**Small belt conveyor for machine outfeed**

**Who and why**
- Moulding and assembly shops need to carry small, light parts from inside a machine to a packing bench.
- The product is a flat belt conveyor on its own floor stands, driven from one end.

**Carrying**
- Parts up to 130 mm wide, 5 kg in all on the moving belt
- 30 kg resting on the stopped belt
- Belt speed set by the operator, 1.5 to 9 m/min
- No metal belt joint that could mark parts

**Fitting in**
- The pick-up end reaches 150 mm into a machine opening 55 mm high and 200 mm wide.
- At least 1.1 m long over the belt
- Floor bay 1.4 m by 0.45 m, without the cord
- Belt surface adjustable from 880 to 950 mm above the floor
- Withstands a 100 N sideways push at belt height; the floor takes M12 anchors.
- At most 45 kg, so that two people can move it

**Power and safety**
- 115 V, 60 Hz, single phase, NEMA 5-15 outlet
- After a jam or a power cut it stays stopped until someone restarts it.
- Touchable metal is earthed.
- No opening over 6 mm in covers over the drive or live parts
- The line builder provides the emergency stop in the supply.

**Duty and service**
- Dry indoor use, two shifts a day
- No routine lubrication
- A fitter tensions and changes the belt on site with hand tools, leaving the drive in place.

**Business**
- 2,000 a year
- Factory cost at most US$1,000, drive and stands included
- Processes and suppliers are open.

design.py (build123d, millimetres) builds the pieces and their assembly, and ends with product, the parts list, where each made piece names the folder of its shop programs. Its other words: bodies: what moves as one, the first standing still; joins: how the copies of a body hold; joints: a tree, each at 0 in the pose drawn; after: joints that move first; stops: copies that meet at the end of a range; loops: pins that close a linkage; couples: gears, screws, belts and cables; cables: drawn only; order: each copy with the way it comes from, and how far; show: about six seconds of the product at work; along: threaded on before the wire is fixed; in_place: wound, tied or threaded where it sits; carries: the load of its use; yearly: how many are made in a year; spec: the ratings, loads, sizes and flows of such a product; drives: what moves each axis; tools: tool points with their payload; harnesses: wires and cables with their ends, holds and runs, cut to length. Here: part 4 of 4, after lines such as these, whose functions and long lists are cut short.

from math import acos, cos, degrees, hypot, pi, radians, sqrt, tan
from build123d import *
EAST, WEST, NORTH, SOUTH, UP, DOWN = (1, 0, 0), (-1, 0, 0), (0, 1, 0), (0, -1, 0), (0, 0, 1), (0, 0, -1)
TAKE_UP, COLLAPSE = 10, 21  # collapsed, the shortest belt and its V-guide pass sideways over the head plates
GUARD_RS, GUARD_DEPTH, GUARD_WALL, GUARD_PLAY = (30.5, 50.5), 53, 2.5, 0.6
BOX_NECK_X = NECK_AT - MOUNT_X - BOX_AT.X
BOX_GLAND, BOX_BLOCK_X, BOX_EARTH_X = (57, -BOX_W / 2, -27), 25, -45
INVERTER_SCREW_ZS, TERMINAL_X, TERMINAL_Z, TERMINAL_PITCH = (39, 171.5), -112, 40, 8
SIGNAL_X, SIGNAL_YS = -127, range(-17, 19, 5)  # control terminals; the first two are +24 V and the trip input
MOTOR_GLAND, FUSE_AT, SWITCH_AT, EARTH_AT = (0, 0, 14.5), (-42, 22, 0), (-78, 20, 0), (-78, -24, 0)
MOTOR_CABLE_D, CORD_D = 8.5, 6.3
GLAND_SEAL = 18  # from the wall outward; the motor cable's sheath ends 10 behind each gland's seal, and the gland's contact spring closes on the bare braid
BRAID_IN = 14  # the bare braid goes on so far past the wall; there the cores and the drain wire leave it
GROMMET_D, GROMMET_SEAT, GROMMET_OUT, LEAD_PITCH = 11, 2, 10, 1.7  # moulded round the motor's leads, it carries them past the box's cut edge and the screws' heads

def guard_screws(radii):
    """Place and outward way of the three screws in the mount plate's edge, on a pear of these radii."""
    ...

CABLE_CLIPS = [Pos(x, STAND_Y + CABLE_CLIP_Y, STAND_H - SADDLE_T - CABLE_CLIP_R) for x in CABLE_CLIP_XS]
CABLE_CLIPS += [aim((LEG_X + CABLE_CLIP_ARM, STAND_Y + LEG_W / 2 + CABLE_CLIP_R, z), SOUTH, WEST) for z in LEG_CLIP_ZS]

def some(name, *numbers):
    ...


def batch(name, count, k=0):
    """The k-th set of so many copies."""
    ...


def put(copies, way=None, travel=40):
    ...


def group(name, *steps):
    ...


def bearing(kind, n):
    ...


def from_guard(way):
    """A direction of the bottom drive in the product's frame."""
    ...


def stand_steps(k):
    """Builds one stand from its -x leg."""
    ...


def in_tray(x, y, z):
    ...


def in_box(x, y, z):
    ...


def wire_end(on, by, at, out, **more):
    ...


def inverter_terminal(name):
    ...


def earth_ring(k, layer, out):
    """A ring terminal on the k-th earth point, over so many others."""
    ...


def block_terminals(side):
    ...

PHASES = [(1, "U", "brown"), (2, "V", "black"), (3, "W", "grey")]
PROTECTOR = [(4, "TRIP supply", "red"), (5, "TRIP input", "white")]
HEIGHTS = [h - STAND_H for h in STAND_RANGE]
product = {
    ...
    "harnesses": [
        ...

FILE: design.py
        {"name": "Motor cable", "after": "Earth nut-3",
         "ends": {"inverter": inverter_terminal("V"), "earth": inverter_terminal("motor PE"), "drain": earth_ring(2, 1, DOWN),
                  "trip": wire_end("Inverter-1", "ferrule", in_tray(SIGNAL_X, sum(SIGNAL_YS[:2]) / 2, TERMINAL_Z), DOWN, row=list(NORTH), pitch=SIGNAL_YS.step),
                  "braid": {"on": "Motor gland-1", "by": "strip", "at": in_tray(-BRAID_IN, *MOTOR_GLAND[1:]), "along": list(EAST)},
                  "far braid": {"on": "Motor gland-2", "by": "strip", "at": in_box(BOX_GLAND[0], BOX_GLAND[1] + BRAID_IN, BOX_GLAND[2]), "along": list(NORTH)},
                  "block": block_terminals(1), "stud": earth_ring(1, 1, EAST), "far drain": earth_ring(1, 2, (1, 1, 0))},
         "holds": {"fork": {"at": in_tray(-70, *MOTOR_GLAND[1:]), "along": list(EAST)},
                   "drain fork": {"at": in_tray(-20, *MOTOR_GLAND[1:]), "along": list(EAST)},
                   "gland": {"by": "Motor gland-1", "at": in_tray(GLAND_SEAL, *MOTOR_GLAND[1:]), "along": list(EAST)},
                   "clip": {"by": "Motor cable clip-1", "at": list(CABLE_CLIPS[0].position), "along": list(NORTH)},
                   "far gland": {"by": "Motor gland-2", "at": in_box(BOX_GLAND[0], BOX_GLAND[1] - GLAND_SEAL, BOX_GLAND[2]), "along": list(NORTH)},
                   "far fork": {"at": in_box(BOX_GLAND[0], -12, BOX_GLAND[2]), "along": list(NORTH)}},
         "runs": [["inverter", 54, "fork", 50, "drain fork", 6, "braid", GLAND_SEAL + BRAID_IN, "gland", 415, [-10, 60, 728], "clip", 145, "far gland", GLAND_SEAL + BRAID_IN, "far braid", 6, "far fork", 31, "block"],
                  ["earth", 60, "fork"], ["trip", 75, in_tray(-110, -13, 13), "fork"], ["drain", 27, "drain fork"],
                  ["far fork", 115, in_box(25, 8, -36), "stud"], ["far fork", 125, in_box(25, 22, -28), "far drain"]],
         "cables": [{"kind": "4x0.75 screened cable with a screened 2x0.34 pair and a drain wire", "d": MOTOR_CABLE_D, "from": "braid", "to": "far braid",
                     "cores": [*[[net, str(n), str(n), colour, 0.2] for n, net, colour in PHASES], *[[net, str(n), str(n), f"{colour} 0.34 mm2", 0.005] for n, net, colour in PROTECTOR],
                               ["PE", "6", "6", "green-yellow"], ["PE", "7", "7", "clear 0.5 mm2"]]}],
         "wires": [*[[net, f"{a}.{n}", f"{b}.{n}", f"0.75 mm2 {colour}", 0.2] for n, net, colour in PHASES for a, b in (("inverter", "braid"), ("far braid", "block"))],
                   *[[net, a, b, f"0.34 mm2 {colour}", 0.005] for k, (n, net, colour) in enumerate(PROTECTOR, 1) for a, b in ((f"trip.{k}", f"braid.{n}"), (f"far braid.{n}", f"block.{n}"))],
                   ["PE", "earth.1", "braid.6", "0.75 mm2 green-yellow"], ["PE", "far braid.6", "stud.1", "0.75 mm2 green-yellow"],
                   ["PE", "drain.1", "braid.7", "0.5 mm2 clear"], ["PE", "far braid.7", "far drain.1", "0.5 mm2 clear"]]},
        {"name": "Motor leads", "after": "Cable clip screw-2",
         "ends": {"motor": wire_end("Lead grommet-1", "lead", in_box(BOX_NECK_X, 0, -GROMMET_OUT), DOWN, row=list(NORTH), pitch=LEAD_PITCH), "block": block_terminals(-1)},
         "runs": [["motor", 23, "block"]],
         "wires": [[net, f"motor.{n}", f"block.{n}", f"AWG22 {colour}", amps] for cores, amps in ((PHASES, 0.2), (PROTECTOR, 0.005)) for n, net, colour in cores]},
        {"name": "Motor earth", "after": "Cable clip screw-2",
         "ends": {"motor": wire_end("Lead grommet-1", "lead", in_box(BOX_NECK_X - 2 * LEAD_PITCH, 0, -GROMMET_OUT), DOWN), "stud": earth_ring(1, 0, (1, -1, 0))},
         "runs": [["motor", 42, "stud"]],
         "wires": [["PE", "motor.1", "stud.1", "AWG20 green-yellow"]]},
    ],
    # Tightening, N m: M6 in the frame 7, foot clamps 5, pivots 20, roller clips and drive stops 2, M3 0.6; the racks' 1.2, once they lie on the channels' floors with the head plates tried on.
    # Thread-locker on the set screws and on those of the racks, the drive stops, the gearmotor and the junction box; grease, once, on the aligning rings and the racks.
    "order": [
        *stand_steps(0), *stand_steps(1),
        group("take-up", put("Cross link-1"), put(batch("Rack", 2), NORTH), put(batch("Rack washer", 2), SOUTH), put(batch("Rack screw", 2), SOUTH)),
        group("drive link", put("Cross link-2"), put(batch("Drive stop", 2), SOUTH), put(batch("Drive stop screw", 2), NORTH)),
        *[group(f"bearing {n}", put(f"Aligning ring-{n}"), put(bearing("Spindle", n), way)) for n, way in enumerate((WEST, EAST) * 2, 1)],
        group("idler spindle", put("Idler spindle-1"), put("Magnet sleeve-1", NORTH), put("Magnet-1", NORTH), put("@bearing 1", WEST), put("@bearing 2", EAST)),
        group("drive spindle", put("Drive spindle-1"), put("@bearing 3", WEST, 80), put("@bearing 4", EAST)),
        # Each roller pin is pressed in from the loose clip's back, plain end first, with the hub on a hollow anvil.
        *[group(f"pinned clip {n}", put(f"Roller clip-{n}"), put(f"Roller pin-{n}", way)) for n, way in enumerate((WEST, EAST) * 2, 1)],
        *[group(f"clip {n}", put(f"Bracket-{n}"), put(f"@pinned clip {n}", way), put(batch("Clip screw", 2, n - 1), way)) for n, way in enumerate((EAST, WEST) * 2, 1)],
        *[group(f"brackets {k}", put(f"Return roller-{k}"), put(bearing("Roller", 2 * k - 1), WEST), put(bearing("Roller", 2 * k), EAST),
                put(f"@clip {2 * k - 1}", WEST), put(f"Roller guard-{k}", EAST, 160), put(f"@clip {2 * k}", EAST)) for k in (1, 2)],
        group("conveyor", put("Frame-1"), put("Controller bar-1", NORTH, 700), put(some("T-bar", 1, 2), NORTH, 250), put(some("T-bar", 3, 4), SOUTH, 250),
              put(some("Slide bar", 1, 2), SOUTH, 150), put(some("Slide bar", 3, 4), NORTH, 150),
              put("@take-up", SOUTH, 80), put(batch("Stop pin", 2), DOWN), put("Pinion-1", WEST, 170), put("Pinion bush-1", WEST), put("Pinion bush-2", EAST),
              put("Bedplate-1", UP), put(batch("Bedplate screw", 6), UP),
              put("Head plate A-1", WEST), put([*some("Head plate screw", 1, 2), "Link screw-1"], WEST),
              put("@drive link", NORTH), put("Drive head plate-1", WEST), put("Link screw-3", WEST),
              put("Mount spacer-1", WEST), put("Mount plate-1", WEST), put(some("Washer", 10, 11), WEST), put(batch("Mount screw", 2), WEST),
              put("@idler spindle", EAST), put("@drive spindle", EAST, 80),
              put(["Head plate B-1", "Head plate A-2"], EAST), put([*some("Head plate screw", 3, 4, 5, 6), *some("Link screw", 2, 4)], EAST),
              {"put": ["Belt-1"], "in_place": "threaded"},  # endless: slipped on from +x with the tail collapsed, then tensioned
              put("@brackets 1", DOWN, 60), put("@brackets 2", DOWN, 60), put(some("Bracket screw", 1, 2, 5, 6), WEST), put(some("Bracket screw", 3, 4, 7, 8), EAST)),
        *[group(f"pulley {n}", put(f"Timing pulley-{n}"), put(f"Pulley flange-{2 * n - 1}", EAST), put(f"Pulley flange-{2 * n}", WEST)) for n in (1, 2)],
        # The tensioner's bearings are pressed between flat faces that bear on both rings, until the shim is tight.
        group("tensioner", put("Tensioner roller-1"), put(bearing("Roller", 5), EAST), put("Tensioner shim-1", WEST), put(bearing("Roller", 6), WEST),
              put("Tensioner bolt-1", WEST, 60), put("Tensioner spacer-1", EAST)),
        group("box", put("Junction box-1"), put("Junction end-1", WEST), put("Junction end-2", EAST)),
        group("lid", put("Junction lid-1"), put("Lid gasket-1", UP)),
        group("gearmotor", put("@box"), put(batch("Lid nut", 6), DOWN), put("Earth stud-2", UP), put("Toothed washer-3", DOWN, 60),
              put("Motor gland-2", SOUTH), {"put": ["Motor gland nut-2"], "path": [[0, 28, 0], [0, 0, -60]]}, put("Terminal block-1", DOWN, 60), put(batch("Terminal block screw", 2), DOWN, 60),
              put(["Gearmotor-1", "Gearmotor shaft-1", "Lead grommet-1"], UP), put(batch("Junction box screw", 2), DOWN, 60)),
        group("tray", put("Conduit tray-1"), put(["Earth stud-1", "Mains gland-1", "Fuse holder-1", "Mains switch-1"], DOWN), put("Toothed washer-1", UP), put(["Mains gland nut-1", "Fuse holder nut-1"], UP),
              put("Motor gland-1", EAST), put("Motor gland nut-1", WEST, 12)),
        group("controller", put("Controller plate-1"), put("@tray", WEST, 60), put(some("Toothed washer", 7, 8), WEST), put(batch("Tray screw", 2), WEST),
              put("Earth screw-1", EAST), put("Toothed washer-5", WEST), put("Earth nut-5", WEST),
              put(["Inverter-1", "Speed knob-1"], UP, 180), put(batch("Inverter screw", 2), WEST), put("Hood-1", UP), put(batch("Hood rear screw", 2), EAST)),
        put("@stand 1"), put("@stand 2", UP), put("@conveyor", UP, 200),
        put(batch("Bracket nut", 8), UP, 10), put(batch("Washer", 8), DOWN), put(batch("Saddle bolt", 8), DOWN),
        put("@gearmotor", EAST, 60), put(batch("Gearmotor screw", 4), WEST), put(batch("Key", 2), SOUTH, 10),
        put("@pulley 1", WEST), put("@pulley 2", WEST), {"put": ["Timing belt-1"], "in_place": "threaded"},  # endless: goes on together with the second pulley
        put(batch("Set screw", 2), SOUTH, 20), put("@tensioner", WEST, 60), put("Washer-9", EAST, 12), put("Tensioner nut-1", EAST, 12),
        put("Guard-1", WEST, 70), *[put(f"Guard screw-{n}", from_guard(out), 20) for n, (_, out) in enumerate(guard_screws(GUARD_RS), 1)],
        put("@controller", WEST), put(batch("Controller screw", 2), WEST), put("Bonding screw-1", WEST),
        put("Mains plug-1", UP), put(some("Cord clip", 2, 3), NORTH), put(batch("Leg clip screw", 2), NORTH),
        put(["Motor cable clip-1", "Cord clip-1"], DOWN), put(batch("Cable clip screw", 2), DOWN),  # clips and glands are tightened only once the cables lie in them
        put("Earth nut-1", UP, 15), put("Earth nut-3", DOWN, 60),
        put("Toothed washer-2", UP, 15), put("Earth nut-2", UP, 15), put("Toothed washer-4", DOWN, 60), put("Earth nut-4", DOWN, 60), put("Toothed washer-6", WEST, 15), put("Earth nut-6", WEST, 15),
        *[put(copies, way) for k, (cover, way) in enumerate((("Side cover-1", SOUTH), ("Far side cover-1", NORTH)))
          for copies in (batch("Cover spacer", 2, k), cover, batch("Cover washer", 2, k + 4), batch("Cover shim", 2, k), batch("Cover screw", 2, k))],
        put(some("Cover washer", 13, 14), DOWN), put(batch("Cover foot screw", 2), DOWN),
        put("Terminal cover-1", WEST), put("@lid", DOWN), put(batch("Cover washer", 8), DOWN), put(batch("Lid screw", 8), DOWN),
    ],
    "show": [
        {"move": {"speed": 135}, "seconds": 0.5},
        {"move": {"belt drive": 1500}, "seconds": 2.5, "steady": True},
        {"move": {"drive stand height": HEIGHTS[1], "tail stand height": HEIGHTS[1]}, "seconds": 1},
        {"move": {"drive stand height": 0, "tail stand height": 0}, "seconds": 1},
        {"move": {"pinion": -180}, "seconds": 0.7},
        {"move": {"pinion": 0}, "seconds": 0.7},
    ],
    # Work, in N mm at a spindle: the empty belt drags with an estimated 750, 6 kg on the bedplate add 350, and speeding up 50.
    # The belt's 350 N on the tail ask 2.2 N m, friction included, of the 2.8 allowed at the pinion; "hand" is a hand with 30 N on a 5 mm key
    "spec": {"size": [None, None, 927], "grams": 36000, "volts": 115, "watts": 60, "ip": 20,
             "mates": [["Drive spindle-1", "keyed shaft 12"], ["Timing pulley-1", "keyed hub 12"], ["Timing pulley-2", "keyed hub 12"]],
             "work": [{"drive": "belt drive", "by": "motor", "out": "idler", "travel": 360, "newtons": 1150, "rated": 1500},
                      {"drive": "pinion", "by": "hand", "out": "take-up", "travel": COLLAPSE + TAKE_UP, "newtons": 350, "rated": 2800}],
             "loads": [{"joint": "belt drive", "newton_metres": 3.8}, {"joint": "pinion", "newton_metres": 2.8}]},
}
